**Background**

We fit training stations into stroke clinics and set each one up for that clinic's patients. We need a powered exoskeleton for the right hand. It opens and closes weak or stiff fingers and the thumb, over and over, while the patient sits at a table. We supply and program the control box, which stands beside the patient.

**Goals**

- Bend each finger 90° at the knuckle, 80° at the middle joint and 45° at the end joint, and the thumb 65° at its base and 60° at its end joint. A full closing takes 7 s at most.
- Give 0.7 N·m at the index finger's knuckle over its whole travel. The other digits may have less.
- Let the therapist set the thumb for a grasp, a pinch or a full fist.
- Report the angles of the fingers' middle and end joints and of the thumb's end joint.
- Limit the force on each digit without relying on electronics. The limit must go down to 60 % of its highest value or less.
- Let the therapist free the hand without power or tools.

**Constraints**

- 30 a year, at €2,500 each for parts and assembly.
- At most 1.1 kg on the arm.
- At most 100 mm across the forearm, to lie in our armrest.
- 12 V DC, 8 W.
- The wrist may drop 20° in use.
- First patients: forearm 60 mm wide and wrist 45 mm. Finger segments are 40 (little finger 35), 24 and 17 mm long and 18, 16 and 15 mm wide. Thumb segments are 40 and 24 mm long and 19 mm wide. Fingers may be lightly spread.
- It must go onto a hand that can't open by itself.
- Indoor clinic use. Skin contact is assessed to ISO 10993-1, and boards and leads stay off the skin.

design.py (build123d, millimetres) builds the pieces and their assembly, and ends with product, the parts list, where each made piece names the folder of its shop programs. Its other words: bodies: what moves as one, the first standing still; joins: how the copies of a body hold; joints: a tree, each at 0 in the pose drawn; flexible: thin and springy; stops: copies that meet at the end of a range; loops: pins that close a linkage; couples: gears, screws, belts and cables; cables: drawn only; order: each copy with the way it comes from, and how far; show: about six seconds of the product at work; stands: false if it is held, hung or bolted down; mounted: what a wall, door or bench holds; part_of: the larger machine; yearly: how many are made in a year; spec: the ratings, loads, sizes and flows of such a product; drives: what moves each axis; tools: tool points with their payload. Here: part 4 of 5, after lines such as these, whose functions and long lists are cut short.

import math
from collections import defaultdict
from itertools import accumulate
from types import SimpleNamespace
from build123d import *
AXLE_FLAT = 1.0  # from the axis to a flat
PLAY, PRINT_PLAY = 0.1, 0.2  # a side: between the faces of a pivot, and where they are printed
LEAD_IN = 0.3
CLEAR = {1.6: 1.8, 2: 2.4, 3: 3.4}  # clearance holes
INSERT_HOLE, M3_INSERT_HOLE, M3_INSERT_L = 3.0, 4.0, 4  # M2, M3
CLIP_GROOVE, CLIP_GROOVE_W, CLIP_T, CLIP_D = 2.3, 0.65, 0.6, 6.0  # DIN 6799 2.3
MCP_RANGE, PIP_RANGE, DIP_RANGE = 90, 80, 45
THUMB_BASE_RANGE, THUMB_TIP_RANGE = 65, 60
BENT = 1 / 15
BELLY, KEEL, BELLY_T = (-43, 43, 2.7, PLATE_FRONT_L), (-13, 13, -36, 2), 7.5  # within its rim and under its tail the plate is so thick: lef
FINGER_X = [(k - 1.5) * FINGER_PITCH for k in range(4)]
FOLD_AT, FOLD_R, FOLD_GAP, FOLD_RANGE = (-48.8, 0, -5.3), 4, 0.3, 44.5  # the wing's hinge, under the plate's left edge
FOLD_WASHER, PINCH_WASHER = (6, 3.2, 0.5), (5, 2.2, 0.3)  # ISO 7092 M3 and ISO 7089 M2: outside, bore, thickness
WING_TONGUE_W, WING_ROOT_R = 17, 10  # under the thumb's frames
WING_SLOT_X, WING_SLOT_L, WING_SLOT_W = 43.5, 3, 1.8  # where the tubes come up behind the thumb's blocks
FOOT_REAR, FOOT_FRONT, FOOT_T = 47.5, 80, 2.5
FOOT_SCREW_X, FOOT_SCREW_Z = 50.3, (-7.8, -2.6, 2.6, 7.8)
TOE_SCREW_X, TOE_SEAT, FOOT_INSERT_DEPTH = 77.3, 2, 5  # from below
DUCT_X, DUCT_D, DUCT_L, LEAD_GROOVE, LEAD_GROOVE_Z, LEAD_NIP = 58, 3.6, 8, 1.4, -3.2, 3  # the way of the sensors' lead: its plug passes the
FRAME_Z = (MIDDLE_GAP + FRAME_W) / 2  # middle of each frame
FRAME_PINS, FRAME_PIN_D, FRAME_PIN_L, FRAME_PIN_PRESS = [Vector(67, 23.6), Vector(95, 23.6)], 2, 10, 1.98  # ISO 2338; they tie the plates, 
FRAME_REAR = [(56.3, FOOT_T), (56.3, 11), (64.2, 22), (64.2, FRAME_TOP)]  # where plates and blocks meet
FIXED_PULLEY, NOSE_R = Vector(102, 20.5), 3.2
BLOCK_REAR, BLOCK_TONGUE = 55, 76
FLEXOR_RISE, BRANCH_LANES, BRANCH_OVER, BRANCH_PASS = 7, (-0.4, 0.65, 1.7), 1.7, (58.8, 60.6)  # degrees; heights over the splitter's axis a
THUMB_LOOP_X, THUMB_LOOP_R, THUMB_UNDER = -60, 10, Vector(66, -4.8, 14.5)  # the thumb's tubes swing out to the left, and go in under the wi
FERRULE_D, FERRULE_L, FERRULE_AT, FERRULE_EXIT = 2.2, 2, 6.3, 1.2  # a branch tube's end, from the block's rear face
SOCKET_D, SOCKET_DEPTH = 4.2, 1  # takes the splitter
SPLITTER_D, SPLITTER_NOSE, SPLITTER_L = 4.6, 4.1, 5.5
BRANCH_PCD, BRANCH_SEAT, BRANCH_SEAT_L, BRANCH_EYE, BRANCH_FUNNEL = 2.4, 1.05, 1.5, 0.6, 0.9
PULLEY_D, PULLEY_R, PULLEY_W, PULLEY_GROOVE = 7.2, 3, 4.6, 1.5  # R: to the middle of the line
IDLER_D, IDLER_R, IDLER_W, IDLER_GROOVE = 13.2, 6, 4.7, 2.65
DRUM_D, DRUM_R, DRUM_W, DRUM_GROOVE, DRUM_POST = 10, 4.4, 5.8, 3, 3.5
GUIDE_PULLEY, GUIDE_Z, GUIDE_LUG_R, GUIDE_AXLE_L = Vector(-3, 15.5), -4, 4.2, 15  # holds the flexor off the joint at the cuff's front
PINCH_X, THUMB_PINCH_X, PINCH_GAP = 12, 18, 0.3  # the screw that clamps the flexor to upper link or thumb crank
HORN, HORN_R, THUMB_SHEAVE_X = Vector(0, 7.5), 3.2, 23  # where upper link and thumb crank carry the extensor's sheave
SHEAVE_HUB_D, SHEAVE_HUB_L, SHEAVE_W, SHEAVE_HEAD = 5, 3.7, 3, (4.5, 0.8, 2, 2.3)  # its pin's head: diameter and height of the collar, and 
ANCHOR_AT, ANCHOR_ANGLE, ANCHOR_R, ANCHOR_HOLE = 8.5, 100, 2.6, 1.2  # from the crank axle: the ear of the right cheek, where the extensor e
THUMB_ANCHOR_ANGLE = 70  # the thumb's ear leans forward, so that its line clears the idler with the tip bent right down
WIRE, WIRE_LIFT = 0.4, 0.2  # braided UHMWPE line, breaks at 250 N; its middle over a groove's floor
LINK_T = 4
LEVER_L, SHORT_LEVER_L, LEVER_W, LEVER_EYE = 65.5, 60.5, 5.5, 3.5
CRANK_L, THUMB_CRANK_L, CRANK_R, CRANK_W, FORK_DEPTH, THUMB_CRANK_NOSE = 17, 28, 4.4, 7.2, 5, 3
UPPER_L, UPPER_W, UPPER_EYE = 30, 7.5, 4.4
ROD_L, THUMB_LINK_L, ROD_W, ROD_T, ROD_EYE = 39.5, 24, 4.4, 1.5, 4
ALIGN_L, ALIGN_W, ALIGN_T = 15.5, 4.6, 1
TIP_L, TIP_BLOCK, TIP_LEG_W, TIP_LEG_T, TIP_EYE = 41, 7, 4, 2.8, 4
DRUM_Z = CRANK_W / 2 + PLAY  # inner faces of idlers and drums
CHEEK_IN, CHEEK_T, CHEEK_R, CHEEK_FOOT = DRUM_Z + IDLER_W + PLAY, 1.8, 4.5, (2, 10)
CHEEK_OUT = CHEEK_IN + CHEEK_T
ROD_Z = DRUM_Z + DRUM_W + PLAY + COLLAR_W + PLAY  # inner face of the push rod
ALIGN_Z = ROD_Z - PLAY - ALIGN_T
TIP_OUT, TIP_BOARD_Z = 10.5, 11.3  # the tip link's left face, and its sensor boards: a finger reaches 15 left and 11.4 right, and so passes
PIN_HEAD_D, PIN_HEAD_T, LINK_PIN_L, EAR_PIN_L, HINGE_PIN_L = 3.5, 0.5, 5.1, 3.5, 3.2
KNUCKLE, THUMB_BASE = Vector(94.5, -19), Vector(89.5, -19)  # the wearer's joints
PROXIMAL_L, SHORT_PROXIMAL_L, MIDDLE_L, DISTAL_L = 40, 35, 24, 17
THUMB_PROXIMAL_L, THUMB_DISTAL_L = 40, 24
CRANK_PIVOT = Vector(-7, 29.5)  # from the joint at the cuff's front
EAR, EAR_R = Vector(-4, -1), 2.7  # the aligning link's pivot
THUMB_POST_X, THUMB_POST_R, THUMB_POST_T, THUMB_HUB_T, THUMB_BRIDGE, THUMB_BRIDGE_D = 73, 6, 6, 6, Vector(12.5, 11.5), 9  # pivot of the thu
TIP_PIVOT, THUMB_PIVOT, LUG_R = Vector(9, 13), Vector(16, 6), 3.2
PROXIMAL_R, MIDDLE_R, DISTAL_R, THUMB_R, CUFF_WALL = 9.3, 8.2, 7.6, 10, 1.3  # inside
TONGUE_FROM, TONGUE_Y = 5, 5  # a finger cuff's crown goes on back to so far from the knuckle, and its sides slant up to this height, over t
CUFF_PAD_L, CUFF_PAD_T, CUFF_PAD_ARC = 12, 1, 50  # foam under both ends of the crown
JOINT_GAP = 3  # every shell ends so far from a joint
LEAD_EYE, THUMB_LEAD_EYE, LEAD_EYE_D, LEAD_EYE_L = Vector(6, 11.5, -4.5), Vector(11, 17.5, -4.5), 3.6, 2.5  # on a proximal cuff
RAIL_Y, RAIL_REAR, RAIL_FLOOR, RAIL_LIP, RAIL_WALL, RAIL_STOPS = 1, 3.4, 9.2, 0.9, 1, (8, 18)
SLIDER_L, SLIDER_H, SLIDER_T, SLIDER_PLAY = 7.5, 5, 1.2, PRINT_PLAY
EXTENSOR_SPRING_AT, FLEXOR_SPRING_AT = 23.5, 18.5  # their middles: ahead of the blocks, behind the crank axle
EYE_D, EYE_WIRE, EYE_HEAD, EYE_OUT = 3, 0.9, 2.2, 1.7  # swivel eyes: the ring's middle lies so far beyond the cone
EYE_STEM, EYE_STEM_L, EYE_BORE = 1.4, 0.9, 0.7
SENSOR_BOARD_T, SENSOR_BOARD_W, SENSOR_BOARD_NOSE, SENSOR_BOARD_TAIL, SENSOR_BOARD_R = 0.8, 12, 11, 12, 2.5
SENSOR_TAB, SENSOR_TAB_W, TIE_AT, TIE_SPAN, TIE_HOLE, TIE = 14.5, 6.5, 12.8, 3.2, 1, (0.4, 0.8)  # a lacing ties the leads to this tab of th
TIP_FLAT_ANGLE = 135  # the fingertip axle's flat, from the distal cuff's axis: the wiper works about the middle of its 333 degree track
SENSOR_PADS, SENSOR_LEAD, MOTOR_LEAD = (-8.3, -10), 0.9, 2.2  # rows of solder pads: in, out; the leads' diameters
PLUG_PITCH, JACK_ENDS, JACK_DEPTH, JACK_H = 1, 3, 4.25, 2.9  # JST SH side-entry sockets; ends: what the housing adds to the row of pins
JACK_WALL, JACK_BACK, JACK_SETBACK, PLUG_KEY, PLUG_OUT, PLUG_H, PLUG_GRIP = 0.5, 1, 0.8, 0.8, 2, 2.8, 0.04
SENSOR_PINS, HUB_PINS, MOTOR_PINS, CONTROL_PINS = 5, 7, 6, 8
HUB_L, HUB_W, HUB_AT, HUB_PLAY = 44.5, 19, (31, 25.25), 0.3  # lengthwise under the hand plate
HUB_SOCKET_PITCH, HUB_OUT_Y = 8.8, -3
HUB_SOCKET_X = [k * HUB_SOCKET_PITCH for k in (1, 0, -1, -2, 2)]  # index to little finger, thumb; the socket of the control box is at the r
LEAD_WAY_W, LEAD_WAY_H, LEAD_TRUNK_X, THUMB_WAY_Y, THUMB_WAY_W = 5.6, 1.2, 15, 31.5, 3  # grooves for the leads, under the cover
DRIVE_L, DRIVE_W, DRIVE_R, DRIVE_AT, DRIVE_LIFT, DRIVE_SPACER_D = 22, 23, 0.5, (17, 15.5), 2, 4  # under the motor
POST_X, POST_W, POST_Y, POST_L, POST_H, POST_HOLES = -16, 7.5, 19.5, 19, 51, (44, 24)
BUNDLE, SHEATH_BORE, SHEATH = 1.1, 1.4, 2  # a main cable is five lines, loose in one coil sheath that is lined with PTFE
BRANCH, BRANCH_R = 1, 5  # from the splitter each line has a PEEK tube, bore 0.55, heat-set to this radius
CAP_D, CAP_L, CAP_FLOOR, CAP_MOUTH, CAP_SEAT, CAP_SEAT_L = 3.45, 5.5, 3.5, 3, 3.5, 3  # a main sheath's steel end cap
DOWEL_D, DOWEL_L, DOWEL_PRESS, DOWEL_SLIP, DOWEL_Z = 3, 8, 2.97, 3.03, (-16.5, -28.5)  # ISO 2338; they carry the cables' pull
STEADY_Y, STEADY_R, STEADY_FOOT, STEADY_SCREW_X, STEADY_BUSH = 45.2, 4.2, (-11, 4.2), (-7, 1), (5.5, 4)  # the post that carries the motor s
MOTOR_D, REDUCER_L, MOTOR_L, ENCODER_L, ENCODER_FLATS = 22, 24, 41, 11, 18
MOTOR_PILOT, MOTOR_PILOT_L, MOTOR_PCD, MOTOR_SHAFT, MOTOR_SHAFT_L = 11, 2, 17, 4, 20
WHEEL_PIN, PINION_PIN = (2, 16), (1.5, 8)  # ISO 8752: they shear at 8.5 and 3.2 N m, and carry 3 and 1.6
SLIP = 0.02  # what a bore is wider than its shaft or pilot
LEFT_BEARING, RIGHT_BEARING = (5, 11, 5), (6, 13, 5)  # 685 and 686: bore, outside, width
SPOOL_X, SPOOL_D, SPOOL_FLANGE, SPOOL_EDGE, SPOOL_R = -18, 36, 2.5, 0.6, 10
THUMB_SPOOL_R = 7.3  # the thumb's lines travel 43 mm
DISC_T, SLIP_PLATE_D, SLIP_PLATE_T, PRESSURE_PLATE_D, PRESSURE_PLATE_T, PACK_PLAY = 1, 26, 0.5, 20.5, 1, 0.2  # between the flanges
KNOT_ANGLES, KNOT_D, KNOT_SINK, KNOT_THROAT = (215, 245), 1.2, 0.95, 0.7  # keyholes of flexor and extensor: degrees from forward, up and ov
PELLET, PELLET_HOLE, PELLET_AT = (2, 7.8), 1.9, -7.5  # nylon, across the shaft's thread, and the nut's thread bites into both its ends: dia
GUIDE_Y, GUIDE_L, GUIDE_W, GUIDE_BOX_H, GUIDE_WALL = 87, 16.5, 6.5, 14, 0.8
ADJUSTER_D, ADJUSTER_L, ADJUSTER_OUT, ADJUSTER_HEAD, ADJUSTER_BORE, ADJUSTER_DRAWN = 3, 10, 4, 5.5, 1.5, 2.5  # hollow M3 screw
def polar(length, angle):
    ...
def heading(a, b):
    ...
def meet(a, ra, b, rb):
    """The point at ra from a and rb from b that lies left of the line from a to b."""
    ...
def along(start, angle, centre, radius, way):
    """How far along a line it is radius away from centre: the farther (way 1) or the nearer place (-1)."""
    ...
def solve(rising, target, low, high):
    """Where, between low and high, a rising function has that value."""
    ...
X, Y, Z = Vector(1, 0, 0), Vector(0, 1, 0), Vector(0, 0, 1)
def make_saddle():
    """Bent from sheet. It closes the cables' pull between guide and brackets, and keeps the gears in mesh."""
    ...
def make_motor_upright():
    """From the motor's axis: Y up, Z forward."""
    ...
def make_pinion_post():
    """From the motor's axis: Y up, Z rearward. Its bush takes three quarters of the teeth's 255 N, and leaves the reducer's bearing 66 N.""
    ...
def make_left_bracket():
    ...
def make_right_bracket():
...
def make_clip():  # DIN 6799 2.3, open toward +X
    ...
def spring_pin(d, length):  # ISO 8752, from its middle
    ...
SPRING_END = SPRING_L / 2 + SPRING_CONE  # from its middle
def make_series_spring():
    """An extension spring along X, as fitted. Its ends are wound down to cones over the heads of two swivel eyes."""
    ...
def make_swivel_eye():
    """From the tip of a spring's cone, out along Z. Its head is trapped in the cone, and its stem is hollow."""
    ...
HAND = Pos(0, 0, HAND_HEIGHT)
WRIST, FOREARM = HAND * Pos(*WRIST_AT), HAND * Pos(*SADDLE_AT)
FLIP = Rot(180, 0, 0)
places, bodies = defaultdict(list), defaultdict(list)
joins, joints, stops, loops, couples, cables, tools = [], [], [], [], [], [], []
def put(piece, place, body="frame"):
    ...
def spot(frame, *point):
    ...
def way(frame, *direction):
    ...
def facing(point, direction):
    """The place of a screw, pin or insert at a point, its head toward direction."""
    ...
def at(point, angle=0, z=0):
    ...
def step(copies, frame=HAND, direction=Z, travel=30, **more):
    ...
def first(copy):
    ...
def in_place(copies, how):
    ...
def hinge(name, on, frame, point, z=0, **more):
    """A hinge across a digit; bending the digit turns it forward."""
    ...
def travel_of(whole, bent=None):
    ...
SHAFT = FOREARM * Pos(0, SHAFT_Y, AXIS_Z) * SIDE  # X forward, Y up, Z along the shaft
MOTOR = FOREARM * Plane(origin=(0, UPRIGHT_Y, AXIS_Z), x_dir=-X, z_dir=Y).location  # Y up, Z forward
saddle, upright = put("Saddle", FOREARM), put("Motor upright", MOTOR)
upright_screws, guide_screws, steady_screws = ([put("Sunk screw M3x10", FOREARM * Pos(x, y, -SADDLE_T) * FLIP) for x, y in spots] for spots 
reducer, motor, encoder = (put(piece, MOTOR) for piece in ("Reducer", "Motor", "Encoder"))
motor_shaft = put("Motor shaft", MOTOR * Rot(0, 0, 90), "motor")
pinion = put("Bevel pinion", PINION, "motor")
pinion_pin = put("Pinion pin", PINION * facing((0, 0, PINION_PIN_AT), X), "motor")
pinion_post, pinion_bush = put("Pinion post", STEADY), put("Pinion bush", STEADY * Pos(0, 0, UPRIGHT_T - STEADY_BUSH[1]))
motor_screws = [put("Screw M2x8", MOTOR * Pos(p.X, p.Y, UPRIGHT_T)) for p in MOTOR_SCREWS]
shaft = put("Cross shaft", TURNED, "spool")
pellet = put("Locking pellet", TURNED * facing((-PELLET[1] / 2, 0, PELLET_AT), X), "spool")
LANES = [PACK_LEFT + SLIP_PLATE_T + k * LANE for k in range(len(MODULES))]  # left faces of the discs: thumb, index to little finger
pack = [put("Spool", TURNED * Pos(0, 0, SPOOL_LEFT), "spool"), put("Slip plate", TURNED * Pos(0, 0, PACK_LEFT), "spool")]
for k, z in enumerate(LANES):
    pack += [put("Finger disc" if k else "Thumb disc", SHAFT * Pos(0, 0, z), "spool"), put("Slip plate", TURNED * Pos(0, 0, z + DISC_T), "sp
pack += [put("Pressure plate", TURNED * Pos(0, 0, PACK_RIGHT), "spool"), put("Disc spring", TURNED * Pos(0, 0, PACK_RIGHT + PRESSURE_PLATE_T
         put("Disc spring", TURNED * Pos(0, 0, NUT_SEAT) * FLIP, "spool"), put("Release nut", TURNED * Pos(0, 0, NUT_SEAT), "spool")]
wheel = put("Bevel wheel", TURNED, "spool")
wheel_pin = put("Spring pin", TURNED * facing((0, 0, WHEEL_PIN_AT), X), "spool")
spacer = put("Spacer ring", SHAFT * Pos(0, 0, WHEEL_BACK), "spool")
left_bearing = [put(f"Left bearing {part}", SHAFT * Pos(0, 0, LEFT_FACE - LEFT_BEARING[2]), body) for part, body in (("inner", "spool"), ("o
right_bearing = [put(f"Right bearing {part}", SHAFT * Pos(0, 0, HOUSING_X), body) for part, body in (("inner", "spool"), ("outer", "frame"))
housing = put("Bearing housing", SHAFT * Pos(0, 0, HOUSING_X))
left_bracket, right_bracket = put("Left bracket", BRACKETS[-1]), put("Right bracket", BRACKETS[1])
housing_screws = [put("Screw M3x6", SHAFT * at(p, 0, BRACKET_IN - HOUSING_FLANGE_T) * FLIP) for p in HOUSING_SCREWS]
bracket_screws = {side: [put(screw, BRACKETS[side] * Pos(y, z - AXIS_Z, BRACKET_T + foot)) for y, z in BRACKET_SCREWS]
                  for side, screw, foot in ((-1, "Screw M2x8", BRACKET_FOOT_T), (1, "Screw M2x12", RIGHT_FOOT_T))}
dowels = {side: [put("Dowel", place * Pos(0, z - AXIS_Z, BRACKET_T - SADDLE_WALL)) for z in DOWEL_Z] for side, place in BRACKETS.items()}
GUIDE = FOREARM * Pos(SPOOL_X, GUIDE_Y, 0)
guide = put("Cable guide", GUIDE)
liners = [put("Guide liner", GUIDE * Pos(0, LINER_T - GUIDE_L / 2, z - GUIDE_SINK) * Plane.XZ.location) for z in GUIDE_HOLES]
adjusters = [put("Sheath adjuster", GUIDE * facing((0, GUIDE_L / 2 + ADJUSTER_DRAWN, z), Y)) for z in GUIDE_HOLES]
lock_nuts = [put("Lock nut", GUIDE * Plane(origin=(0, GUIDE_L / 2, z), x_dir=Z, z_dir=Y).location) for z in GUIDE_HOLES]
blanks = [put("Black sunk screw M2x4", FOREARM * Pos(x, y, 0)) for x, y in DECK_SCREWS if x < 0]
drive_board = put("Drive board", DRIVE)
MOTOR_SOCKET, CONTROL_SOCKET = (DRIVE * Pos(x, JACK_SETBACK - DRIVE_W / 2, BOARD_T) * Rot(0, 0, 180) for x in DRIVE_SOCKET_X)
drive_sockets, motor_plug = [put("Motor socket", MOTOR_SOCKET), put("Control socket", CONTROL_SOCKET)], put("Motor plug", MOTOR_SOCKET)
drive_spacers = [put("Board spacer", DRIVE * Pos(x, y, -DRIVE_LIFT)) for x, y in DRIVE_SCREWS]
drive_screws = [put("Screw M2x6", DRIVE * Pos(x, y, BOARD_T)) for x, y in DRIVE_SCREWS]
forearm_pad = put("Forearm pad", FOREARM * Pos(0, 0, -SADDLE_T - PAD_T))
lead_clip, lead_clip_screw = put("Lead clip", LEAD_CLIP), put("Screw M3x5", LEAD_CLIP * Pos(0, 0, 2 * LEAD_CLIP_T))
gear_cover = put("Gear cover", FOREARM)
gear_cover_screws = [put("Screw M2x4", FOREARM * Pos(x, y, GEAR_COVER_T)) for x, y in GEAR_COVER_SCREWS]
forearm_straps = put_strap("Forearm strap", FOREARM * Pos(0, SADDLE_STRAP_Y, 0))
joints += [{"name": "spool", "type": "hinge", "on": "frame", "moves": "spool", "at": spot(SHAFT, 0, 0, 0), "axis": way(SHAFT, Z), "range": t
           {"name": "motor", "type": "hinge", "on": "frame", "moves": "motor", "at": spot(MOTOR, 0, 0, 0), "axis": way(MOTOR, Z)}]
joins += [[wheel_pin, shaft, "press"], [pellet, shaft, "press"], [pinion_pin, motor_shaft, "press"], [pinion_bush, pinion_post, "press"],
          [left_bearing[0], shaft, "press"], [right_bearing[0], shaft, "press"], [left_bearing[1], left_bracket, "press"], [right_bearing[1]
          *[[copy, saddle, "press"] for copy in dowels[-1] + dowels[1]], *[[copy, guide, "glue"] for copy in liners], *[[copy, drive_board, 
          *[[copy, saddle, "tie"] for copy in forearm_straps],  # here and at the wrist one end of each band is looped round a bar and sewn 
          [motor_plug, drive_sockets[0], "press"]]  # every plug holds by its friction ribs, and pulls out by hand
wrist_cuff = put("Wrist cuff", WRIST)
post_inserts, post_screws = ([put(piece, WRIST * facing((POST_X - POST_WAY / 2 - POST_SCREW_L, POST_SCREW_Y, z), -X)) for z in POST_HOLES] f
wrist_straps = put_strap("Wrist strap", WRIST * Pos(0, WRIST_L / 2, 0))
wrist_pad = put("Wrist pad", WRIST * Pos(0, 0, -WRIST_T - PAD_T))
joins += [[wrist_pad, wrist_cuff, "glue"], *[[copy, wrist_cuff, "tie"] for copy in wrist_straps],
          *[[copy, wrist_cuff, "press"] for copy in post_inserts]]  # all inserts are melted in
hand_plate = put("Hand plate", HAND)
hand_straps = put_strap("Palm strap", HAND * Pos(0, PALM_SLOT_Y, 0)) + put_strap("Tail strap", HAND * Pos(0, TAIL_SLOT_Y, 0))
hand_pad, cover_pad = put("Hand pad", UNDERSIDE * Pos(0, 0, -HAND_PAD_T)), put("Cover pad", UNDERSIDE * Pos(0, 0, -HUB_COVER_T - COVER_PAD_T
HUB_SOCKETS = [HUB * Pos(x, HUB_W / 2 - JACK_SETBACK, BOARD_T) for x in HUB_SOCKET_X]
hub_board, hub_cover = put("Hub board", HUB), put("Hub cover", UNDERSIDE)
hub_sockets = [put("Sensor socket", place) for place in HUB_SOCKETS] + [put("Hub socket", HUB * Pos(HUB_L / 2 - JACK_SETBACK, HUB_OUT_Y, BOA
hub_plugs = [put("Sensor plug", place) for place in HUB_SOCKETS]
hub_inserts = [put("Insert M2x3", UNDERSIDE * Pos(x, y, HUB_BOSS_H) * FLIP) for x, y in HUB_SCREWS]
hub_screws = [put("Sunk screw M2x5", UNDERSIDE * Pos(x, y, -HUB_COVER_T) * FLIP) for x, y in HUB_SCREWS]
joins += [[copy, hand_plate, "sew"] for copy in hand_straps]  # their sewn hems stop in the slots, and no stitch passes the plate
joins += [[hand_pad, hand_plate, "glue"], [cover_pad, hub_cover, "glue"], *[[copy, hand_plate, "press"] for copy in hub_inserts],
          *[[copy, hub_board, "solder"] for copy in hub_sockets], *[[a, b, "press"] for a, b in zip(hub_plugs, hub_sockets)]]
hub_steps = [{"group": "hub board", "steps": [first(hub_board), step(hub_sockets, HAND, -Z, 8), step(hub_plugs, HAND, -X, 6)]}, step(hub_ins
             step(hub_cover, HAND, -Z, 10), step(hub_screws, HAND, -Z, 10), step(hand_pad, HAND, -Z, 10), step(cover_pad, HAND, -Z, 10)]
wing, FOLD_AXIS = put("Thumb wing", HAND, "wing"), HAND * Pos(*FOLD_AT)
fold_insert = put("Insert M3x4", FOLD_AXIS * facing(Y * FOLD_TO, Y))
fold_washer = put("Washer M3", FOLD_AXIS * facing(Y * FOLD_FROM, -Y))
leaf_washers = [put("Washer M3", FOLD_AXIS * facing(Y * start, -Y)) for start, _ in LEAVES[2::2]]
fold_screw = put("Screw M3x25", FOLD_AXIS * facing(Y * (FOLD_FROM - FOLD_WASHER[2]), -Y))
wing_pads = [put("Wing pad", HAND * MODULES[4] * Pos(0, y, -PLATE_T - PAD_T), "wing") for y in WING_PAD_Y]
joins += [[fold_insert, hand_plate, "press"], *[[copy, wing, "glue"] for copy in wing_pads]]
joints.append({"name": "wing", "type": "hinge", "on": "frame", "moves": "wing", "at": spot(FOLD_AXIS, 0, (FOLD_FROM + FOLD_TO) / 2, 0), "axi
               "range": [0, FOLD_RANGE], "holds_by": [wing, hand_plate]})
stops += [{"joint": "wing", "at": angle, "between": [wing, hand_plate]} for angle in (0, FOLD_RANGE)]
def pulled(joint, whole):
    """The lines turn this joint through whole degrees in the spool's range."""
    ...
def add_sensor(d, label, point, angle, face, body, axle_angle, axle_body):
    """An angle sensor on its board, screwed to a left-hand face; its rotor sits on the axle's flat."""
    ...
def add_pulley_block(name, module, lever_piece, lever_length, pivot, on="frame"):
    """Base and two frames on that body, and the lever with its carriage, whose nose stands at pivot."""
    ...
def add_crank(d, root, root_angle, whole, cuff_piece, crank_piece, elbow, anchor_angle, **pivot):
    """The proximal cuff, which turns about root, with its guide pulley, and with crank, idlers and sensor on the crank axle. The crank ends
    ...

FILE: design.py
def add_line_ends(d, link, body, angle, pinch, sheave, sheave_piece, sheave_l, face):
    """On the left of a link, the link axle with collar and drum, and the flexor's pinch screw; on its right, the extensor's sheave. Gives the steps that follow the push rod."""
    f, up = d.frame, polar(1, angle + 90)
    d.drum_body, d.post_angle, d.pinch, d.sheave = body, angle + 90, pinch - Z * (face + PINCH_GAP / 2), sheave
    place = f * Plane(origin=d.elbow, x_dir=up, z_dir=-Z).location
    axle, drum, collar = (put(piece, place * Pos(0, 0, z), body) for piece, z in (("Link axle", 0), ("Cable drum", DRUM_Z), ("Link collar", DRUM_Z + DRUM_W + PLAY)))
    post = put("Screw M2x5", place * facing((AXLE_FLAT + 5, 0, LINK_AXLE_FLAT), X), body)
    clamp = [put(piece, f * facing(pinch - Z * (face + PINCH_GAP + z), -Z), body) for piece, z in (("Washer M2", 0), ("Screw M2x4", PINCH_WASHER[2]))]
    pulley, pin = put(sheave_piece, f * at(sheave, 0, face + PLAY), body), put("Sheave pin", f * at(sheave, 0, face + sheave_l + 2 * PLAY), body)
    joins.extend([[axle, link, "press"], [pin, link, "press"]])
    d.steps += [*[step(copy, f, -Z, 15) for copy in clamp], step(pulley, f, Z, 10), step(pin, f, Z, 15), step(drum, f, -Z, 10), step(collar, f, -Z, 10)]
    return [step(axle, f, -Z), step(post, f, up, 10)]


def add_strap(d, piece, place, cuff, body):
    strap = put(piece, d.frame * place, body)
    joins.append([strap, cuff, "tie"])  # wound round the cuff, or sewn round its bar, not knotted
    d.straps.append(strap)


def hinge_pins(d, point, radius, cuff, body):
    """The two pins of an end joint, and the steps that press them in."""
    pins = {side: put("Hinge pin", d.frame * facing(point + Z * side * (radius + HINGE_PIN_L), Z * side), body) for side in (-1, 1)}
    joins.extend([copy, cuff, "press"] for copy in pins.values())
    return [step(copy, d.frame, Z * side, 6) for side, copy in pins.items()]


def finger_pose(length, knuckle, middle, end):
    """Where a finger's pivots lie when its three joints are bent by these angles."""
    p = SimpleNamespace(angles=(-knuckle, -knuckle - middle, -knuckle - middle - end))
    a1, a2, a3 = p.angles
    p.pip = KNUCKLE + polar(length, a1)
    p.dip = p.pip + polar(MIDDLE_L, a2)
    p.pivot, p.ear, p.tip = p.pip + CRANK_PIVOT.rotate(Axis.Z, a1), p.pip + EAR.rotate(Axis.Z, a1), p.dip + TIP_PIVOT.rotate(Axis.Z, a3)
    rail = p.pip + polar(RAIL_Y, a2 + 90)
    p.slid = along(rail, a2, p.ear, ALIGN_L, 1)
    p.slider = rail + polar(p.slid, a2)
    p.elbow = meet(p.pivot, CRANK_L, p.slider, ROD_L)
    p.apex = meet(p.elbow, UPPER_L, p.tip, TIP_L)
    p.crank_angle, p.upper_angle, p.tip_angle = heading(p.pivot, p.elbow), heading(p.elbow, p.apex), heading(p.apex, p.tip)
    p.crank_turn, p.upper_turn = a1 - p.crank_angle, p.crank_angle - p.upper_angle  # what the lines turn
    return p


def add_finger(name, module, short=False):
    length = SHORT_PROXIMAL_L if short else PROXIMAL_L
    straight, closed = finger_pose(length, 0, 0, 0), finger_pose(length, 0, PIP_RANGE, DIP_RANGE)
    crank_range, upper_range = closed.crank_turn - straight.crank_turn, closed.upper_turn - straight.upper_turn
    pip_bent = solve(lambda a: finger_pose(length, 0, a, 0).crank_turn, straight.crank_turn + BENT * crank_range, 0, PIP_RANGE)
    dip_bent = solve(lambda a: finger_pose(length, 0, pip_bent, a).upper_turn, straight.upper_turn + BENT * upper_range, 0, DIP_RANGE)
    p = finger_pose(length, BENT * MCP_RANGE, pip_bent, dip_bent)
    (a1, a2, a3), pip, dip, pivot, ear, tip, slider_at, elbow, apex = p.angles, p.pip, p.dip, p.pivot, p.ear, p.tip, p.slider, p.elbow, p.apex
    upper_angle, tip_angle, flat_angle, slid = p.upper_angle, p.tip_angle, a3 + TIP_FLAT_ANGLE, p.slid

    d = add_pulley_block(name, module, "Short lever" if short else "Lever", SHORT_LEVER_L if short else LEVER_L, pivot)
    # The wearer's own knuckle and middle joint are the bearings of the two hosted hinges, which have no shaft
    add_crank(d, KNUCKLE, a1, MCP_RANGE, "Short proximal cuff" if short else "Proximal cuff", "Crank", elbow, ANCHOR_ANGLE, hosted=True)
    f, d.straps, d.apex, d.tip = d.frame, [], apex, tip
    pads = [put("Cuff pad", f * at(KNUCKLE + polar(x, a1), a1), d.proximal) for x in (TONGUE_FROM, length - JOINT_GAP - CUFF_PAD_L)]
    joins.extend([copy, d.cuff, "glue"] for copy in pads)
    d.steps.append(step(pads, f, polar(1, a1 - 90), 20))
    middle = hinge(f"{name} middle joint", d.proximal, f, pip, hosted=True, range=travel_of(PIP_RANGE, pip_bent))
    distal = hinge(f"{name} end joint", middle, f, dip, range=travel_of(DIP_RANGE, dip_bent))
    d.upper = hinge(f"{name} upper link", d.crank, f, elbow)
    d.tip_link = hinge(f"{name} tip link", d.upper, f, apex, -TIP_OUT / 2)
    rod = hinge(f"{name} push rod", d.upper, f, elbow, -ROD_Z - ROD_T / 2)
    aligner = hinge(f"{name} aligning link", d.proximal, f, ear, -ALIGN_Z - ALIGN_T / 2)
    slide = f"{name} slider"
    joints.append({"name": slide, "type": "slide", "on": middle, "moves": slide, "at": spot(f, slider_at - Z * (RAIL_FLOOR + RAIL_ROOM_T / 2)), "axis": way(f, polar(1, a2)), "range": [round(s - slid, 2) for s in RAIL_STOPS]})
    loops.extend({"between": pair, "at": spot(f, point - Z * z), "axis": way(f, -Z)} for pair, point, z in (
        ([aligner, slide], slider_at, ALIGN_Z + ALIGN_T / 2), ([rod, slide], slider_at, ROD_Z + ROD_T / 2), ([d.tip_link, distal], tip, TIP_OUT - TIP_LEG_T / 2)))

    upper = put("Upper link", f * at(elbow, upper_angle, -LINK_T / 2), d.upper)
    bushes = {side: put("Crank bush", f * facing(elbow + Z * side * CRANK_W / 2, Z * -side), d.crank) for side in (-1, 1)}
    joins.extend([copy, d.crank_copy, "press"] for copy in bushes.values())
    d.steps += [*[step(copy, f, Z * side, 5) for side, copy in bushes.items()], step(upper, f, polar(1, d.crank_angle), 15)]
    groove = elbow + HORN.rotate(Axis.Z, upper_angle) + Z * (LINK_T / 2 + PLAY + SHEAVE_L - SHEAVE_W / 2)
    axle_steps = add_line_ends(d, upper, d.upper, upper_angle, elbow + polar(PINCH_X, upper_angle), groove, "Link sheave", SHEAVE_L, LINK_T / 2)
    middle_cuff, distal_cuff = put("Middle cuff", f * at(pip, a2), middle), put("Distal cuff", f * at(dip, a3), distal)
    slider = put("Slider", f * at(slider_at, a2, -RAIL_FLOOR - SLIDER_PLAY - SLIDER_T), slide)
    slider_pin = put("Link pin", f * at(slider_at, 0, -ROD_Z - ROD_T - PLAY) * FLIP, slide)
    ear_pin = put("Ear pin", f * at(ear, 0, -ALIGN_Z - ALIGN_T - PLAY) * FLIP, d.proximal)
    aligner_copy = put("Aligning link", f * at(ear, heading(ear, slider_at), -ALIGN_Z - ALIGN_T), aligner)
    rod_copy = put("Push rod", f * at(elbow, heading(elbow, slider_at), -ROD_Z - ROD_T), rod)
    tip_link = put("Tip link", f * at(apex, tip_angle), d.tip_link)
    axles = [put("Tip axle", f * at(point, angle), body) for point, angle, body in ((apex, upper_angle, d.upper), (tip, flat_angle, distal))]
    clips = [put("Clip", f * at(point, 180, TIP_AXLE_CLIP - CLIP_T), body) for point, body in ((apex, d.upper), (tip, distal))]
    joins.extend([[slider_pin, slider, "press"], [ear_pin, d.cuff, "press"], [axles[0], upper, "press"], [axles[1], distal_cuff, "press"], *[[c, a, "snap"] for c, a in zip(clips, axles)]])
    stops.append({"joint": d.crank, "at": travel_of(crank_range)[1], "between": [d.crank_copy, d.cuff]})
    pulled(d.crank, crank_range)
    pulled(d.upper, upper_range)
    d.groups.append({"group": middle, "steps": [first(middle_cuff), step(slider, f, polar(-1, a2), 20), step(distal_cuff, f, polar(1, a3), 15), *hinge_pins(d, dip, DISTAL_R, middle_cuff, middle)]})
    d.steps += [step("@" + middle, f, polar(1, a2), 25), step(aligner_copy, f, -Z, 8), step([ear_pin, rod_copy], f, -Z, 10), *axle_steps, step(slider_pin, f, -Z, 10),
                step(tip_link, f, -Z, 20), step(axles[0], f, Z), step(axles[1], f, Z), step(clips, f, X, 10)]
    for label, point, (_, turn), angle, body in zip(("apex", "tip"), (apex, tip), TIP_BOARDS, (upper_angle, flat_angle), (d.upper, distal)):
        add_sensor(d, label, point, tip_angle + turn, TIP_BOARD_Z, d.tip_link, angle, body)
    add_strap(d, "Proximal strap", at(pip, a1), d.cuff, d.proximal)
    add_strap(d, "Middle strap", at(pip, a2), middle_cuff, middle)
    add_strap(d, "Distal strap", at(dip, a3), distal_cuff, distal)
    tools.append({"on": distal_cuff, "at": spot(f, dip + polar(DISTAL_L, a3)), "payload_kg": 0.3})
    return d


def thumb_pose(base, end):
    p = SimpleNamespace(angles=(-base, -base - end), joint=THUMB_BASE + polar(THUMB_PROXIMAL_L, -base))
    p.pivot, p.lug = p.joint + CRANK_PIVOT.rotate(Axis.Z, -base), p.joint + THUMB_PIVOT.rotate(Axis.Z, -base - end)
    p.elbow = meet(p.pivot, THUMB_CRANK_L, p.lug, THUMB_LINK_L)
    p.crank_angle = heading(p.pivot, p.elbow)
    return p


def add_thumb(module):
    crank_turn = lambda end: thumb_pose(0, 0).crank_angle - thumb_pose(0, end).crank_angle
    bent = solve(crank_turn, BENT * crank_turn(THUMB_TIP_RANGE), 0, THUMB_TIP_RANGE)
    p = thumb_pose(BENT * THUMB_BASE_RANGE, bent)
    (a1, a2), joint, pivot, lug, elbow = p.angles, p.joint, p.pivot, p.lug, p.elbow

    d = add_pulley_block("thumb", module, "Short lever", SHORT_LEVER_L, pivot, "wing")
    add_crank(d, THUMB_BASE, a1, THUMB_BASE_RANGE, "Thumb proximal cuff", "Thumb crank", elbow, THUMB_ANCHOR_ANGLE, z=-THUMB_HUB_IN - THUMB_HUB_T / 2)
    f, d.straps = d.frame, []
    distal = hinge("thumb end joint", d.proximal, f, joint, range=travel_of(THUMB_TIP_RANGE, bent))
    link = hinge("thumb link", d.crank, f, elbow, -ROD_Z - ROD_T / 2)
    loops.append({"between": [link, distal], "at": spot(f, lug - Z * (ROD_Z + ROD_T / 2)), "axis": way(f, -Z)})
    groove = pivot + polar(THUMB_SHEAVE_X, d.crank_angle) + Z * (DRUM_Z + PULLEY_W / 2)
    axle_steps = add_line_ends(d, d.crank_copy, d.crank, d.crank_angle, pivot + polar(THUMB_PINCH_X, d.crank_angle), groove, "Small pulley", PULLEY_W, CRANK_W / 2)
    cuff = put("Thumb distal cuff", f * at(joint, a2), distal)
    link_copy = put("Thumb link", f * at(elbow, heading(elbow, lug), -ROD_Z - ROD_T), link)
    pin = put("Lug pin", f * at(lug, 0, -ROD_Z - ROD_T - PLAY) * FLIP, distal)
    joins.append([pin, cuff, "press"])
    stops.append({"joint": d.proximal, "at": travel_of(THUMB_BASE_RANGE)[1], "between": [d.cuff, wing]})
    pulled(d.crank, crank_turn(THUMB_TIP_RANGE))
    d.steps += [step(cuff, f, polar(1, a2)), *hinge_pins(d, joint, THUMB_R, d.cuff, d.proximal), step(link_copy, f, -Z, 10), *axle_steps, step(pin, f, -Z, 10)]
    add_strap(d, "Thumb proximal strap", at(joint, a1), d.cuff, d.proximal)
    add_strap(d, "Thumb strap", at(joint, a2), cuff, distal)
    tools.append({"on": cuff, "at": spot(f, joint + polar(THUMB_DISTAL_L, a2)), "payload_kg": 0.3})
    return d


digits = [add_finger(name, module, name == "little") for name, module in zip(("index", "middle", "ring", "little"), MODULES)] + [add_thumb(MODULES[4])]
hand_steps = [step(hand_plate), step(fold_insert, HAND, Y, 40), step(wing, FOLD, -X, 20), step(leaf_washers, HAND, (-Z).rotate(Axis.Y, -20), 15), step(fold_washer, HAND, -Y, 10), step(fold_screw, HAND, -Y, 35)]
for d in digits:
    inserts = [put("Insert M2x4", d.frame * facing((FOOT_SCREW_X, 0, z), Y), d.on) for z in FOOT_SCREW_Z]
    screws = [put("Screw M2x6", d.frame * facing((FOOT_SCREW_X, FOOT_T, z), Y), d.on) for z in FOOT_SCREW_Z]
    toe = put("Tapping screw 2x8", d.frame * facing((TOE_SCREW_X, -2, 0), -Y), d.on)
    joins += [[copy, wing if d.on == "wing" else hand_plate, "press"] for copy in inserts]
    hand_steps += [*d.groups, {"group": d.name, "steps": d.steps}, step(inserts, d.frame, Y, 8), step("@" + d.name, d.frame, Y, 90), step(screws, d.frame, Y, 35), step(toe, d.frame, -Y, 12)]
thumb_pin = put("Thumb pin", digits[4].frame * facing(THUMB_BASE - Z * (THUMB_POST_IN + THUMB_PIN_L), -Z), "wing")
joins.append([thumb_pin, wing, "press"])
SPLITTER_REAR = BLOCK_REAR + SOCKET_DEPTH - SPLITTER_L
SPLITTERS = {side: digits[0].frame * Plane(origin=(SPLITTER_REAR, start.Y, side * FRAME_Z), x_dir=-Z, z_dir=X).location for side, (start, _) in BLOCK_AXES.items()}
SHEATH_ENDS = {side: GUIDE * facing((0, GUIDE_L / 2 + ADJUSTER_DRAWN + ADJUSTER_OUT - CAP_SEAT_L, z), Y) for side, z in zip((-1, 1), GUIDE_HOLES)}
splitters = [put("Splitter", place) for place in SPLITTERS.values()]
rear_caps, front_caps = [put("End cap", place) for place in SHEATH_ENDS.values()], [put("End cap", place * Pos(0, 0, CAP_SEAT_L) * FLIP) for place in SPLITTERS.values()]
joins += [[copy, block, "glue"] for copy, block in zip(splitters, ("Flexor block-1", "Extensor block-1"))]
hand_steps += [step(thumb_pin, digits[4].frame, -Z, 15), step(wing_pads, WING, -Z, 10), step(splitters, HAND, -Y, 6), step(front_caps, HAND, -Y, 5), step(rear_caps, HAND, Y, 5), *hub_steps]


# ---------------------------------------------------------------- tendons and leads, as points: (body, frame, place, direction)
RED, OLIVE, LEAD = "#c4232d plastic", "#6f7d4c plastic", "#a8a8a8 plastic"
# The sheaths arch over the wrist, the flexor's with 26 mm to spare and the extensor's with 22: enough for 23 degrees of wrist drop.
SHEATH_BENDS = {-1: [((-27, -45, 53), (-0.6, 1, 1.2)), ((-42, -20, 61), (-0.6, 1, -0.5)), ((-46, 8, 38), (0.2, 1, -0.7))],
                1: [((-25, -39, 30), (-0.6, 1, 1.1)), ((-37, -10, 49), (-0.3, 1, 0)), ((-36, 19, 37), (0.4, 1, -0.8))]}
UNDER, UNDER_WING = LEAD_WAY_H / 2 - BELLY_T, THUMB_UNDER.Y  # leads lie in the plate's grooves, and under the wing between its two pads
TURN_R, LOOP_UP, BIGHT_X, BIGHT_Z = 3, 18, (93.5, 86.5), 12  # of the leads: their bends, their loop over a finger's crank, and their bight over its knuckle
IDLER_INNER, POST_HITCH = DRUM_Z + (IDLER_W - IDLER_GROOVE + WIRE) / 2, 15  # a line at the groove's inner wall; degrees from a post's middle to its hitch


def cable(d, finish, *points):
    cables.append({"d": d, "finish": finish, "through": [[body, spot(frame, Vector(place)), way(frame, Vector(direction))] for body, frame, place, direction in points]})


def fixed(frame, *points, on="frame"):
    return [(on, frame, Vector(place), Vector(direction)) for place, direction in points]


def wrap(body, frame, centre, radius, angles, turn, z0, z1=None):
    """Points of a line round a pulley that faces Z, counter-clockwise (turn 1) or clockwise (-1), from lane z0 to z1."""
    z1 = z0 if z1 is None else z1
    return [(body, frame, centre + polar(radius, a) + Z * (z0 + (z1 - z0) * k / max(len(angles) - 1, 1)), polar(1, a + 90 * turn)) for k, a in enumerate(angles)]


def between(a, b, count):
    return [a + (b - a) * k / (count - 1) for k in range(count)]


def tangent(a, ra, b, rb):
    """The heading of a line from circle a to circle b; a radius is positive where the wire goes round counter-clockwise."""
    return heading(a, b) + math.degrees(math.asin((ra - rb) / (b - a).length))


def sheath_way(side, shift=Vector()):
    """From the adjuster in the guide, through the wrist post, to the splitter in the index finger's block. The sheath bears the cable's pull, so the wearer's arm doesn't."""
    k = int(side > 0)
    socket_at = lambda y: Vector(FINGER_X[0] + side * FRAME_Z, y, BLOCK_AXES[side][0].Y) + shift
    return [*fixed(Pos(SHEATH_ENDS[side].position), *[(Y * y + shift, Y) for y in (CAP_FLOOR, CAP_L + 1)]),
            *fixed(WRIST, *[(Vector(POST_X, POST_Y + end * POST_L / 2, POST_HOLES[k]) + shift, Y) for end in (-1, 1)]),
            *fixed(HAND, *[(Vector(place) + shift, direction) for place, direction in SHEATH_BENDS[side]], (socket_at(SPLITTER_REAR + CAP_SEAT_L - CAP_L - 1), Y), (socket_at(SPLITTER_REAR + CAP_SEAT_L - CAP_FLOOR), Y))]


def main_way(side, n):
    """Line n of a main cable: from its knot in the digit's disc, through guide and main sheath, to the splitter's web."""
    k, turn = int(side > 0), -side
    seat = BRANCH_SEATS[n]
    shift, anchor = Vector(-seat.X, 0, seat.Y) * (BUNDLE - WIRE) / BRANCH_PCD, KNOT_ANGLES[k] - 720 * k
    radius, lane = THUMB_SPOOL_R if digits[n].name == "thumb" else SPOOL_R, LANES[(n + 1) % len(LANES)] + DISC_T / 2
    knot = [("spool", SHAFT, polar(radius - WIRE_LIFT - sunk, anchor) + Z * lane, polar(1, anchor)) for sunk in (KNOT_SINK, 0)]
    coil = wrap("frame", SHAFT, Vector(), radius, between(anchor - 5 * turn, 90 * turn, 9 if k else 4), -turn, lane + side * WIRE / 2)
    rim = fixed(SHAFT, ((math.sqrt(SLIP_PLATE_D**2 / 4 - radius**2), radius * turn, lane), X))
    return [*knot, *coil, *rim, *fixed(GUIDE, (Vector(0, -GUIDE_L / 2, GUIDE_HOLES[k]) + shift, Y)), *sheath_way(side, shift), *fixed(SPLITTERS[side], (seat + Z * CAP_SEAT_L, Z))]


def rounded(*corners):
    """Points of a line that goes straight from corner to corner, (body, frame, place, radius), and round all but the first and the last."""
    spots, points = [(frame * Pos(Vector(place))).position for _, frame, place, _ in corners], []
    for (body, _, _, radius), before, here, after in zip(corners[1:], spots, spots[1:], spots[2:]):
        come, go = (here - before).normalized(), (after - here).normalized()
        half = math.radians(come.get_angle(go)) / 2
        leg, rise = radius * math.tan(half), radius / math.cos(half) - radius
        points += fixed(Location(), (here - come * leg, come), (here + (go - come).normalized() * rise, come + go), (here + go * leg, go), on=body)
    return points


def row_way(side, n):
    """From the splitter across the row of blocks in one S, over the tubes of the fingers between, to the ferrule of finger n."""
    (start, axis), seat = BLOCK_AXES[side], BRANCH_SEATS[n]
    end, across = start + axis * (FERRULE_AT + LEAD_IN), [x + side * FRAME_Z for x in FINGER_X]
    out, home = Vector(across[0] - seat.X + BRANCH_R, BLOCK_REAR + SOCKET_DEPTH), Vector(across[n] - BRANCH_R, end.X)
    passes = [Vector(across[k], BRANCH_PASS[n - k - 1]) for k in range(1, n)]
    circles = [(out, -BRANCH_R), *[(p, 0) for p in passes], (home, BRANCH_R)]
    runs = [tangent(*a, *b) for a, b in zip(circles, circles[1:])]
    return [*wrap("frame", HAND, out, BRANCH_R, between(180, runs[0] + 90, 3), -1, start.Y + seat.Y, start.Y + BRANCH_LANES[n - 1])[1:],
            *fixed(HAND, *[(p + Z * (start.Y + BRANCH_OVER), polar(1, run)) for p, run in zip(passes, runs[1:])]),
            *wrap("frame", HAND, home, BRANCH_R, between(runs[-1] - 90, 0, 3), 1, end.Y - BRANCH_R * axis.Y / 2)[:-1], *fixed(HAND, ((across[n], end.X, end.Y), (0, axis.X, axis.Y)))]


def thumb_way(side):
    """From the splitter out to the left, in a free loop past the wing's hinge, under the wing, and up through it into the back of the thumb's block."""
    seat, (start, axis), thumb = BRANCH_SEATS[4], BLOCK_AXES[side], digits[4].frame
    x, y, z = FINGER_X[0] + side * FRAME_Z - seat.X, BLOCK_REAR + SOCKET_DEPTH, start.Y + seat.Y
    under, block = THUMB_UNDER + Z * side * BRANCH, Z * side * FRAME_Z
    return rounded(("frame", HAND, (x, y, z), 0), ("frame", HAND, (x, y + BRANCH_R, z), BRANCH_R), ("frame", HAND, (THUMB_LOOP_X - side * BRANCH, y + BRANCH_R, z), BRANCH_R),
                   ("wing", thumb, under, THUMB_LOOP_R), ("wing", thumb, Vector(WING_SLOT_X, under.Y) + block, BRANCH_R),
                   ("wing", thumb, start + axis * ((WING_SLOT_X - start.X) / axis.X) + block, THUMB_LOOP_R), ("wing", thumb, start + block, 0))[1:]


def branch_way(side, n):
    """A branch tube from its seat in the splitter to its digit's ferrule: straight on, across the row, or round to the thumb."""
    d, (start, axis) = digits[n], BLOCK_AXES[side]
    across = thumb_way(side) if d.name == "thumb" else row_way(side, n) if n else []
    return [*fixed(SPLITTERS[side], *[(BRANCH_SEATS[n] + Z * (SPLITTER_L - sunk), Z) for sunk in (BRANCH_SEAT_L, 0)]), *across,
            *fixed(d.frame, (start + axis * (FERRULE_AT + FERRULE_L / 2) + Z * side * FRAME_Z, axis), on=d.on)]

def flexor_way(d, mouth):
    """Round the fixed and the travelling pulley, to the spring's middle and heading; then over the idler and under the guide pulley, which give it its arm on the outer joints.
    The pinch screw sets the tension of the digit's own pair of lines, and the tail is hitched to the drum's post."""
    f, z = d.frame, -FRAME_Z
    out, back = tangent(mouth, 0, FIXED_PULLEY, -PULLEY_R), tangent(FIXED_PULLEY, -PULLEY_R, d.carriage, PULLEY_R) % 360
    run, down = tangent(d.carriage, PULLEY_R, d.pivot, -IDLER_R), tangent(d.pivot, -IDLER_R, d.guide, PULLEY_R)
    screw, shank = Vector(d.pinch.X, d.pinch.Y), 1 + WIRE_LIFT
    rise = tangent(d.guide, PULLEY_R, screw, shank)
    before = [*wrap(d.on, f, FIXED_PULLEY, PULLEY_R, between(out + 90, back - 270, 3), -1, z), *wrap(d.lever, f, d.carriage, PULLEY_R, between(back - 90, run + 270, 3), 1, z)]
    after = [*wrap(d.lever, f, d.pivot, IDLER_R, [run + 90], -1, z), *wrap(d.proximal, f, d.pivot, IDLER_R, between(55, down + 90, 3), -1, z + WIRE, -IDLER_INNER),
             *wrap(d.proximal, f, d.guide, PULLEY_R, between(down - 90, rise - 90, 4), 1, GUIDE_Z), *wrap(d.drum_body, f, screw, shank, between(rise - 90, d.post_angle, 3), 1, d.pinch.Z),
             *wrap(d.drum_body, f, d.elbow, DRUM_D / 2 + WIRE, [d.post_angle - POST_HITCH], 1, -DRUM_Z - DRUM_POST)]
    return before, d.pivot + polar(IDLER_R, run + 90) - polar(FLEXOR_SPRING_AT, run), run, after


def extensor_way(d, mouth):
    """Straight to the spring's middle and heading; then once round the idler, out to the sheave, and back to its hitch in the ear of the cuff's right cheek."""
    f, sheave = d.frame, Vector(d.sheave.X, d.sheave.Y)
    run, leave, back = tangent(mouth, 0, d.pivot, -IDLER_R), tangent(d.pivot, -IDLER_R, sheave, PULLEY_R), tangent(sheave, PULLEY_R, d.anchor, 0) % 360
    idler = wrap(d.proximal, f, d.pivot, IDLER_R, between(run + 90, leave - 270, 7), -1, FRAME_Z, FRAME_Z - 2 * WIRE)
    hitch = fixed(f, (d.anchor - polar(ANCHOR_HOLE, back) + Z * (CHEEK_IN - WIRE), polar(1, back)), *[(d.anchor + Z * z, Z) for z in (CHEEK_IN + WIRE, CHEEK_OUT)], on=d.proximal)
    after = [*idler[:4], *[(d.crank, *point[1:]) for point in idler[4:]], *wrap(d.drum_body, f, sheave, PULLEY_R, between(leave - 90, back - 90, 4), 1, d.sheave.Z), *hitch]
    return [], mouth + polar(EXTENSOR_SPRING_AT, run), run, after


def add_tendon(n, side, finish):
    """A digit's flexor (side -1) or extensor (1): one line from the spool to the linkage, hitched to both eyes of its series spring."""
    d = digits[n]
    start, axis = BLOCK_AXES[side]
    mouth = start + axis * ((FRAME_REAR[2][0] - BLOCK_REAR) / axis.X)
    before, middle, run, after = (flexor_way if side < 0 else extensor_way)(d, mouth)
    line = d.frame * at(middle, run, side * FRAME_Z)
    spring = put("Flexor spring" if side < 0 else "Extensor spring", line, d.lever)
    eyes = [put("Swivel eye", line * Plane(origin=X * end * SPRING_END, x_dir=Y, z_dir=X * end).location, d.lever) for end in (-1, 1)]
    bow, stem = SPRING_END + EYE_OUT + (EYE_D - EYE_WIRE) / 2, SPRING_END + EYE_STEM_L
    rear, front = (fixed(line, ((end * bow, 0, (EYE_WIRE + WIRE) / 2 + PLAY), X), (X * end * stem, X), on=d.lever) for end in (-1, 1))
    cable(WIRE, finish, *main_way(side, n), *branch_way(side, n), (d.on, d.frame, mouth + Z * side * FRAME_Z, axis), *before, *rear, *front[::-1], *after)
    return [spring, *eyes]


def add_leads(d, socket_place, under):
    """A digit's sensor boards are wired in a chain from the tip; each lead is tied down before its solder joints, and has a loop where it crosses a joint.
    The last runs through the cuff's eye and under the base, down the duct, and round the corners of under to its plug."""
    top, turn = SENSOR_BOARD_T + SENSOR_LEAD / 2, -SENSOR_TAB - TURN_R
    ends = lambda board, k: [(*board, Vector(x, (0.5 - k) * SENSOR_LEAD, top), TURN_R) for x in (SENSOR_PADS[k], turn)]  # k: 0 arrives, 1 leaves

    def lead(board, *corners, end=X):
        corners = [*ends(board, 1), *corners]
        cable(SENSOR_LEAD, LEAD, (*corners[0][:3], -X), *rounded(*corners), (*corners[-1][:3], end))

    crank_board = d.boards[0]
    if len(d.boards) > 1:
        _, apex_board, tip_board = d.boards
        on = lambda board, x, y: (*board, Vector(x, y, top), TURN_R)
        beside = SENSOR_BOARD_W / 2 + 2 * SENSOR_LEAD
        lead(tip_board, on(tip_board, turn, -beside), on(apex_board, -beside, 2 * beside), on(apex_board, turn, beside), *ends(apex_board, 0)[::-1])
        lead(apex_board, (d.crank, d.frame, d.elbow + Y * LOOP_UP - Z * (CHEEK_OUT + top), 3 * TURN_R), on(crank_board, turn, -LOOP_UP), *ends(crank_board, 0)[::-1])
    eye, low = THUMB_LEAD_EYE if d.name == "thumb" else LEAD_EYE, SENSOR_LEAD / 2
    through = [(d.proximal, d.cuff_frame, eye + X * x, TURN_R) for x in (LEAD_EYE_L + TURN_R, -TURN_R)]
    bight = [(BIGHT_X[0], -TURN_R, BIGHT_Z), (BIGHT_X[1], low, BIGHT_Z), (BIGHT_X[1], low, LEAD_GROOVE_Z), (FOOT_FRONT, low, LEAD_GROOVE_Z), (DUCT_X, low, 0)]
    lead(crank_board, *through, *[(d.on, d.frame, p, TURN_R) for p in bight], *[(*corner, TURN_R) for corner in under], ("frame", socket_place, (0, PLUG_OUT, JACK_H / 2), 0), end=(0, -1, -0.25))


springs = [add_tendon(n, side, finish) for side, finish in ((-1, OLIVE), (1, RED)) for n in range(len(digits))]
for side, finish in ((-1, OLIVE), (1, RED)):
    cable(SHEATH, finish, *sheath_way(side))
    for n in range(len(digits)):
        cable(BRANCH, LEAD, *branch_way(side, n))
for n, (d, place, socket_x) in enumerate(zip(digits, HUB_SOCKETS, HUB_SOCKET_X)):
    lane = -socket_x / HUB_SOCKET_PITCH  # side by side, a millimetre apart
    trunk = [(LEAD_TRUNK_X + lane, DUCT_X + lane), (LEAD_TRUNK_X + lane, HUB_AT[1] - socket_x)]
    if d.name == "thumb":  # it crosses the wing's hinge at its axis
        start = [("wing", d.frame, (DUCT_X + z / 10, UNDER_WING - BRANCH, z)) for z in (0, WING_TONGUE_W)] + [("frame", HAND, (FOLD_AT[0], THUMB_WAY_Y, UNDER))]
        corners = [(FINGER_X[0], THUMB_WAY_Y), (FINGER_X[0], DUCT_X + lane), *trunk]
    else:
        start, corners = [], [(FINGER_X[n], DUCT_X), *trunk[abs(FINGER_X[n] - LEAD_TRUNK_X) < TURN_R:]]
    add_leads(d, place, start + [("frame", HAND, (x, y, UNDER)) for x, y in corners])
cable(MOTOR_LEAD, "#1f1c1c plastic", *fixed(MOTOR, ((-5, 1 - MOTOR_D / 2, ENCODER_Z - ENCODER_L / 2), -Y), ((-5, -MOTOR_D / 2 - 7, ENCODER_Z + 3), (0, -0.3, 1))),
      *fixed(MOTOR_SOCKET, *[((0, y, JACK_H / 2), -Y) for y in (PLUG_OUT + 4, PLUG_OUT)]))

last_steps = [*[in_place(unit, "threaded") for unit in springs], *[in_place([copy], "wound") for d in digits for copy in d.straps], *[in_place(d.ties, "tied") for d in digits],
              *[in_place([copy], "threaded") for copy in hand_straps + wrist_straps + forearm_straps]]


def copies(piece, shape):
    return [place * shape for place in places[piece]]


if __name__ == "__main__":
    assembly = Compound(children=[
        *copies("Saddle", make_saddle()),  # Saddle
        *copies("Motor upright", make_motor_upright()),  # Motor upright
        *copies("Pinion post", make_pinion_post()),  # Pinion post
        *copies("Left bracket", make_left_bracket()),  # Left bracket
        *copies("Right bracket", make_right_bracket()),  # Right bracket
        *copies("Cable guide", make_cable_guide()),  # Cable guide
        *copies("Guide liner", make_guide_liner()),  # Guide liner
        *copies("Gear cover", make_gear_cover()),  # Gear cover
        *copies("Wrist cuff", make_wrist_cuff()),  # Wrist cuff
        *copies("Hand plate", make_hand_plate()),  # Hand plate
        *copies("Thumb wing", make_thumb_wing()),  # Thumb wing
        *copies("Cross shaft", make_cross_shaft()),  # Cross shaft
        *copies("Spool", make_spool()),  # Spool
        *copies("Release nut", make_release_nut()),  # Release nut
        *copies("Slip plate", make_slip_plate()),  # Slip plate
        *copies("Pressure plate", make_pressure_plate()),  # Pressure plate
        *copies("Finger disc", make_finger_disc()),  # Finger disc
        *copies("Thumb disc", make_thumb_disc()),  # Thumb disc
        *copies("Bearing housing", make_bearing_housing()),  # Bearing housing
        *copies("Spacer ring", make_spacer_ring()),  # Spacer ring
        *copies("Sheath adjuster", make_sheath_adjuster()),  # Sheath adjuster
        *copies("Splitter", make_splitter()),  # Splitter
        *copies("Digit base", make_digit_base()),  # Digit base
        *copies("Cam plate", make_cam_plate()),  # Cam plate
        *copies("Flexor block", make_flexor_block()),  # Flexor block
        *copies("Extensor block", make_extensor_block()),  # Extensor block
        *copies("Lever", make_lever()),  # Lever
        *copies("Short lever", make_short_lever()),  # Short lever
        *copies("Carriage axle", make_carriage_axle()),  # Carriage axle
        *copies("Guide axle", make_guide_axle()),  # Guide axle
        *copies("Cam roller", make_cam_roller()),  # Cam roller
        *copies("Small pulley", make_small_pulley()),  # Small pulley
        *copies("Pulley pin", make_pulley_pin()),  # Pulley pin
        *copies("Idler", make_idler()),  # Idler
        *copies("Cable drum", make_cable_drum()),  # Cable drum
        *copies("Link sheave", make_link_sheave()),  # Link sheave
        *copies("Sheave pin", make_sheave_pin()),  # Sheave pin
        *copies("Crank", make_crank()),  # Crank
        *copies("Thumb crank", make_thumb_crank()),  # Thumb crank
        *copies("Upper link", make_upper_link()),  # Upper link
        *copies("Push rod", make_push_rod()),  # Push rod
        *copies("Thumb link", make_thumb_link()),  # Thumb link
        *copies("Aligning link", make_aligning_link()),  # Aligning link
        *copies("Slider", make_slider()),  # Slider
        *copies("Lever bush", make_lever_bush()),  # Lever bush
        *copies("Crank bush", make_crank_bush()),  # Crank bush
        *copies("Thumb pin", make_thumb_pin()),  # Thumb pin
        *copies("Link pin", make_link_pin()),  # Link pin
        *copies("Ear pin", make_ear_pin()),  # Ear pin
        *copies("Lug pin", make_lug_pin()),  # Lug pin
        *copies("Hinge pin", make_hinge_pin()),  # Hinge pin
        *copies("Crank axle", make_crank_axle()),  # Crank axle
        *copies("Tip axle", make_tip_axle()),  # Tip axle
        *copies("Link axle", make_link_axle()),  # Link axle
        *copies("Link collar", make_link_collar()),  # Link collar
        *copies("Tip link", make_tip_link()),  # Tip link
        *copies("Proximal cuff", make_proximal_cuff()),  # Proximal cuff
        *copies("Short proximal cuff", make_short_proximal_cuff()),  # Short proximal cuff
        *copies("Thumb proximal cuff", make_thumb_proximal_cuff()),  # Thumb proximal cuff
        *copies("Middle cuff", make_middle_cuff()),  # Middle cuff
        *copies("Distal cuff", make_distal_cuff()),  # Distal cuff
        *copies("Thumb distal cuff", make_thumb_distal_cuff()),  # Thumb distal cuff
        *copies("Sensor board", make_sensor_board()),  # Sensor board
        *copies("Hub board", make_hub_board()),  # Hub board
        *copies("Drive board", make_drive_board()),  # Drive board
        *copies("Hub cover", make_hub_cover()),  # Hub cover
        *copies("Hand pad", make_hand_pad()),  # Hand pad
        *copies("Cover pad", make_cover_pad()),  # Cover pad
        *copies("Cuff pad", make_cuff_pad()),  # Cuff pad
        *copies("Wing pad", make_wing_pad()),  # Wing pad
        *copies("Forearm pad", make_forearm_pad()),  # Forearm pad
        *copies("Wrist pad", make_wrist_pad()),  # Wrist pad
        *copies("Reducer", make_reducer()),  # Reducer
        *copies("Motor", make_motor()),  # Motor
        *copies("Encoder", make_encoder()),  # Encoder
        *copies("Motor shaft", make_motor_shaft()),  # Motor shaft
        *copies("Bevel wheel", make_bevel_wheel()),  # Bevel wheel
        *copies("Bevel pinion", make_bevel_pinion()),  # Bevel pinion
        *copies("Left bearing inner", ring(6.9, LEFT_BEARING[0], 0, LEFT_BEARING[2])),  # Left bearing inner
        *copies("Left bearing outer", ring(LEFT_BEARING[1], 7.2, 0, LEFT_BEARING[2])),  # Left bearing outer
        *copies("Right bearing inner", ring(8.2, RIGHT_BEARING[0], 0, RIGHT_BEARING[2])),  # Right bearing inner
        *copies("Right bearing outer", ring(RIGHT_BEARING[1], 8.5, 0, RIGHT_BEARING[2])),  # Right bearing outer
        *copies("Pinion bush", ring(STEADY_BUSH[0], MOTOR_SHAFT + 2 * SLIP, 0, STEADY_BUSH[1])),  # Pinion bush
        *copies("Spring pin", spring_pin(*WHEEL_PIN)),  # Spring pin
        *copies("Pinion pin", spring_pin(*PINION_PIN)),  # Pinion pin
        *copies("Disc spring", make_disc_spring()),  # Disc spring
        *copies("Locking pellet", dowel(*PELLET)),  # Locking pellet
        *copies("Angle sensor", make_angle_sensor()),  # Angle sensor
        *copies("Sensor rotor", make_sensor_rotor()),  # Sensor rotor
        *copies("Flexor spring", make_series_spring()),  # Flexor spring
        *copies("Extensor spring", make_series_spring()),  # Extensor spring
        *copies("Swivel eye", make_swivel_eye()),  # Swivel eye
        *copies("End cap", make_end_cap()),  # End cap
        *copies("Ferrule", make_ferrule()),  # Ferrule
        *copies("Forearm strap", make_forearm_strap(inner=True)),  # Forearm strap
        *copies("Forearm strap flap", make_forearm_strap(inner=False)),  # Forearm strap flap
        *copies("Wrist strap", make_wrist_strap(inner=True)),  # Wrist strap
        *copies("Wrist strap flap", make_wrist_strap(inner=False)),  # Wrist strap flap
        *copies("Tail strap", make_tail_strap(inner=True)),  # Tail strap
        *copies("Tail strap flap", make_tail_strap(inner=False)),  # Tail strap flap
        *copies("Palm strap", make_palm_strap(inner=True)),  # Palm strap
        *copies("Palm strap flap", make_palm_strap(inner=False)),  # Palm strap flap
        *copies("Proximal strap", make_proximal_strap()),  # Proximal strap
        *copies("Middle strap", make_middle_strap()),  # Middle strap
        *copies("Distal strap", make_distal_strap()),  # Distal strap
        *copies("Thumb proximal strap", make_thumb_proximal_strap()),  # Thumb proximal strap
        *copies("Thumb strap", make_thumb_strap()),  # Thumb strap
        *copies("Tapping screw 1.6x5", tapping_screw(1.6, 5)),  # Tapping screw 1.6x5
        *copies("Tapping screw 2x8", tapping_screw(2, 8)),  # Tapping screw 2x8
        *copies("Tapping screw 2x14", tapping_screw(2, 14)),  # Tapping screw 2x14
        *copies("Screw M2x4", cap_screw(2, 4)),  # Screw M2x4
        *copies("Screw M2x5", cap_screw(2, 5)),  # Screw M2x5
        *copies("Screw M2x6", cap_screw(2, 6)),  # Screw M2x6
        *copies("Screw M2x8", cap_screw(2, 8)),  # Screw M2x8
        *copies("Screw M2x12", cap_screw(2, 12)),  # Screw M2x12
        *copies("Screw M3x5", cap_screw(3, 5)),  # Screw M3x5
        *copies("Screw M3x6", cap_screw(3, 6)),  # Screw M3x6
        *copies("Screw M3x25", cap_screw(3, 25)),  # Screw M3x25
        *copies("Sunk screw M2x5", sunk_screw(2, 5)),  # Sunk screw M2x5
        *copies("Sunk screw M3x10", sunk_screw(3, 10)),  # Sunk screw M3x10
        *copies("Black sunk screw M2x4", sunk_screw(2, 4)),  # Black sunk screw M2x4
        *copies("Set screw M2x3", set_screw(2, 3)),  # Set screw M2x3
        *copies("Washer M2", washer(*PINCH_WASHER)),  # Washer M2
        *copies("Washer M3", washer(*FOLD_WASHER)),  # Washer M3
        *copies("Insert M2x3", ring(INSERT_HOLE, 2, -3, 0)),  # Insert M2x3
        *copies("Insert M2x4", ring(INSERT_HOLE, 2, -4, 0)),  # Insert M2x4
        *copies("Insert M3x4", ring(M3_INSERT_HOLE, 3, -M3_INSERT_L, 0)),  # Insert M3x4
        *copies("Sensor socket", socket(SENSOR_PINS)),  # Sensor socket
        *copies("Sensor plug", plug(SENSOR_PINS)),  # Sensor plug
        *copies("Hub socket", socket(HUB_PINS)),  # Hub socket
        *copies("Motor socket", socket(MOTOR_PINS)),  # Motor socket
        *copies("Motor plug", plug(MOTOR_PINS)),  # Motor plug
        *copies("Control socket", socket(CONTROL_PINS)),  # Control socket
        *copies("Lock nut", make_lock_nut()),  # Lock nut
        *copies("Dowel", dowel(DOWEL_D, DOWEL_L)),  # Dowel
        *copies("Frame pin", dowel(FRAME_PIN_D, FRAME_PIN_L)),  # Frame pin
        *copies("Lead tie", make_lead_tie()),  # Lead tie
        *copies("Lead clip", make_lead_clip()),  # Lead clip
        *copies("Board spacer", ring(DRIVE_SPACER_D, CLEAR[2], 0, DRIVE_LIFT)),  # Board spacer
        *copies("Clip", make_clip()),  # Clip
    ])

ALUMINIUM, STRONG_ALUMINIUM, SHEET = "aluminium 6061-T6", "aluminium 7075-T6", "aluminium 5052-H32"
LIGHT_PAINT, GREY_PAINT = "#d9d9d9 paint", "#b4b4b4 paint"
STAINLESS, BRASS, BRONZE, ACETAL = "stainless steel 303", "brass C360", "phosphor bronze", "acetal (POM)"  # the stainless is cold-drawn bar, yield 400 MPa
SHELL, GREY, BLACK, NATURAL, SILVER, STEEL = "#d9d9d9 plastic", "#b4b4b4 plastic", "#1f1c1c plastic", "#e6e4de plastic", "anodised aluminium", "stainless steel"
STAINLESS_SHEET, BLACK_ANODISED = "stainless steel 304", "#26211f anodised aluminium"
GEAR_MOTOR = "planetary gear motor 22 mm, 12 V, 20 rpm, 1.8 N m, 0.7 A, with encoder and cross-drilled shaft"
SENSOR = "rotary position sensor 10k, 11 mm, hollow shaft 3 mm with flat"
SPRING = "extension spring 0.5 x 4.4 x 12, 0.65 N/mm, 11 N, coned ends with swivel eyes"
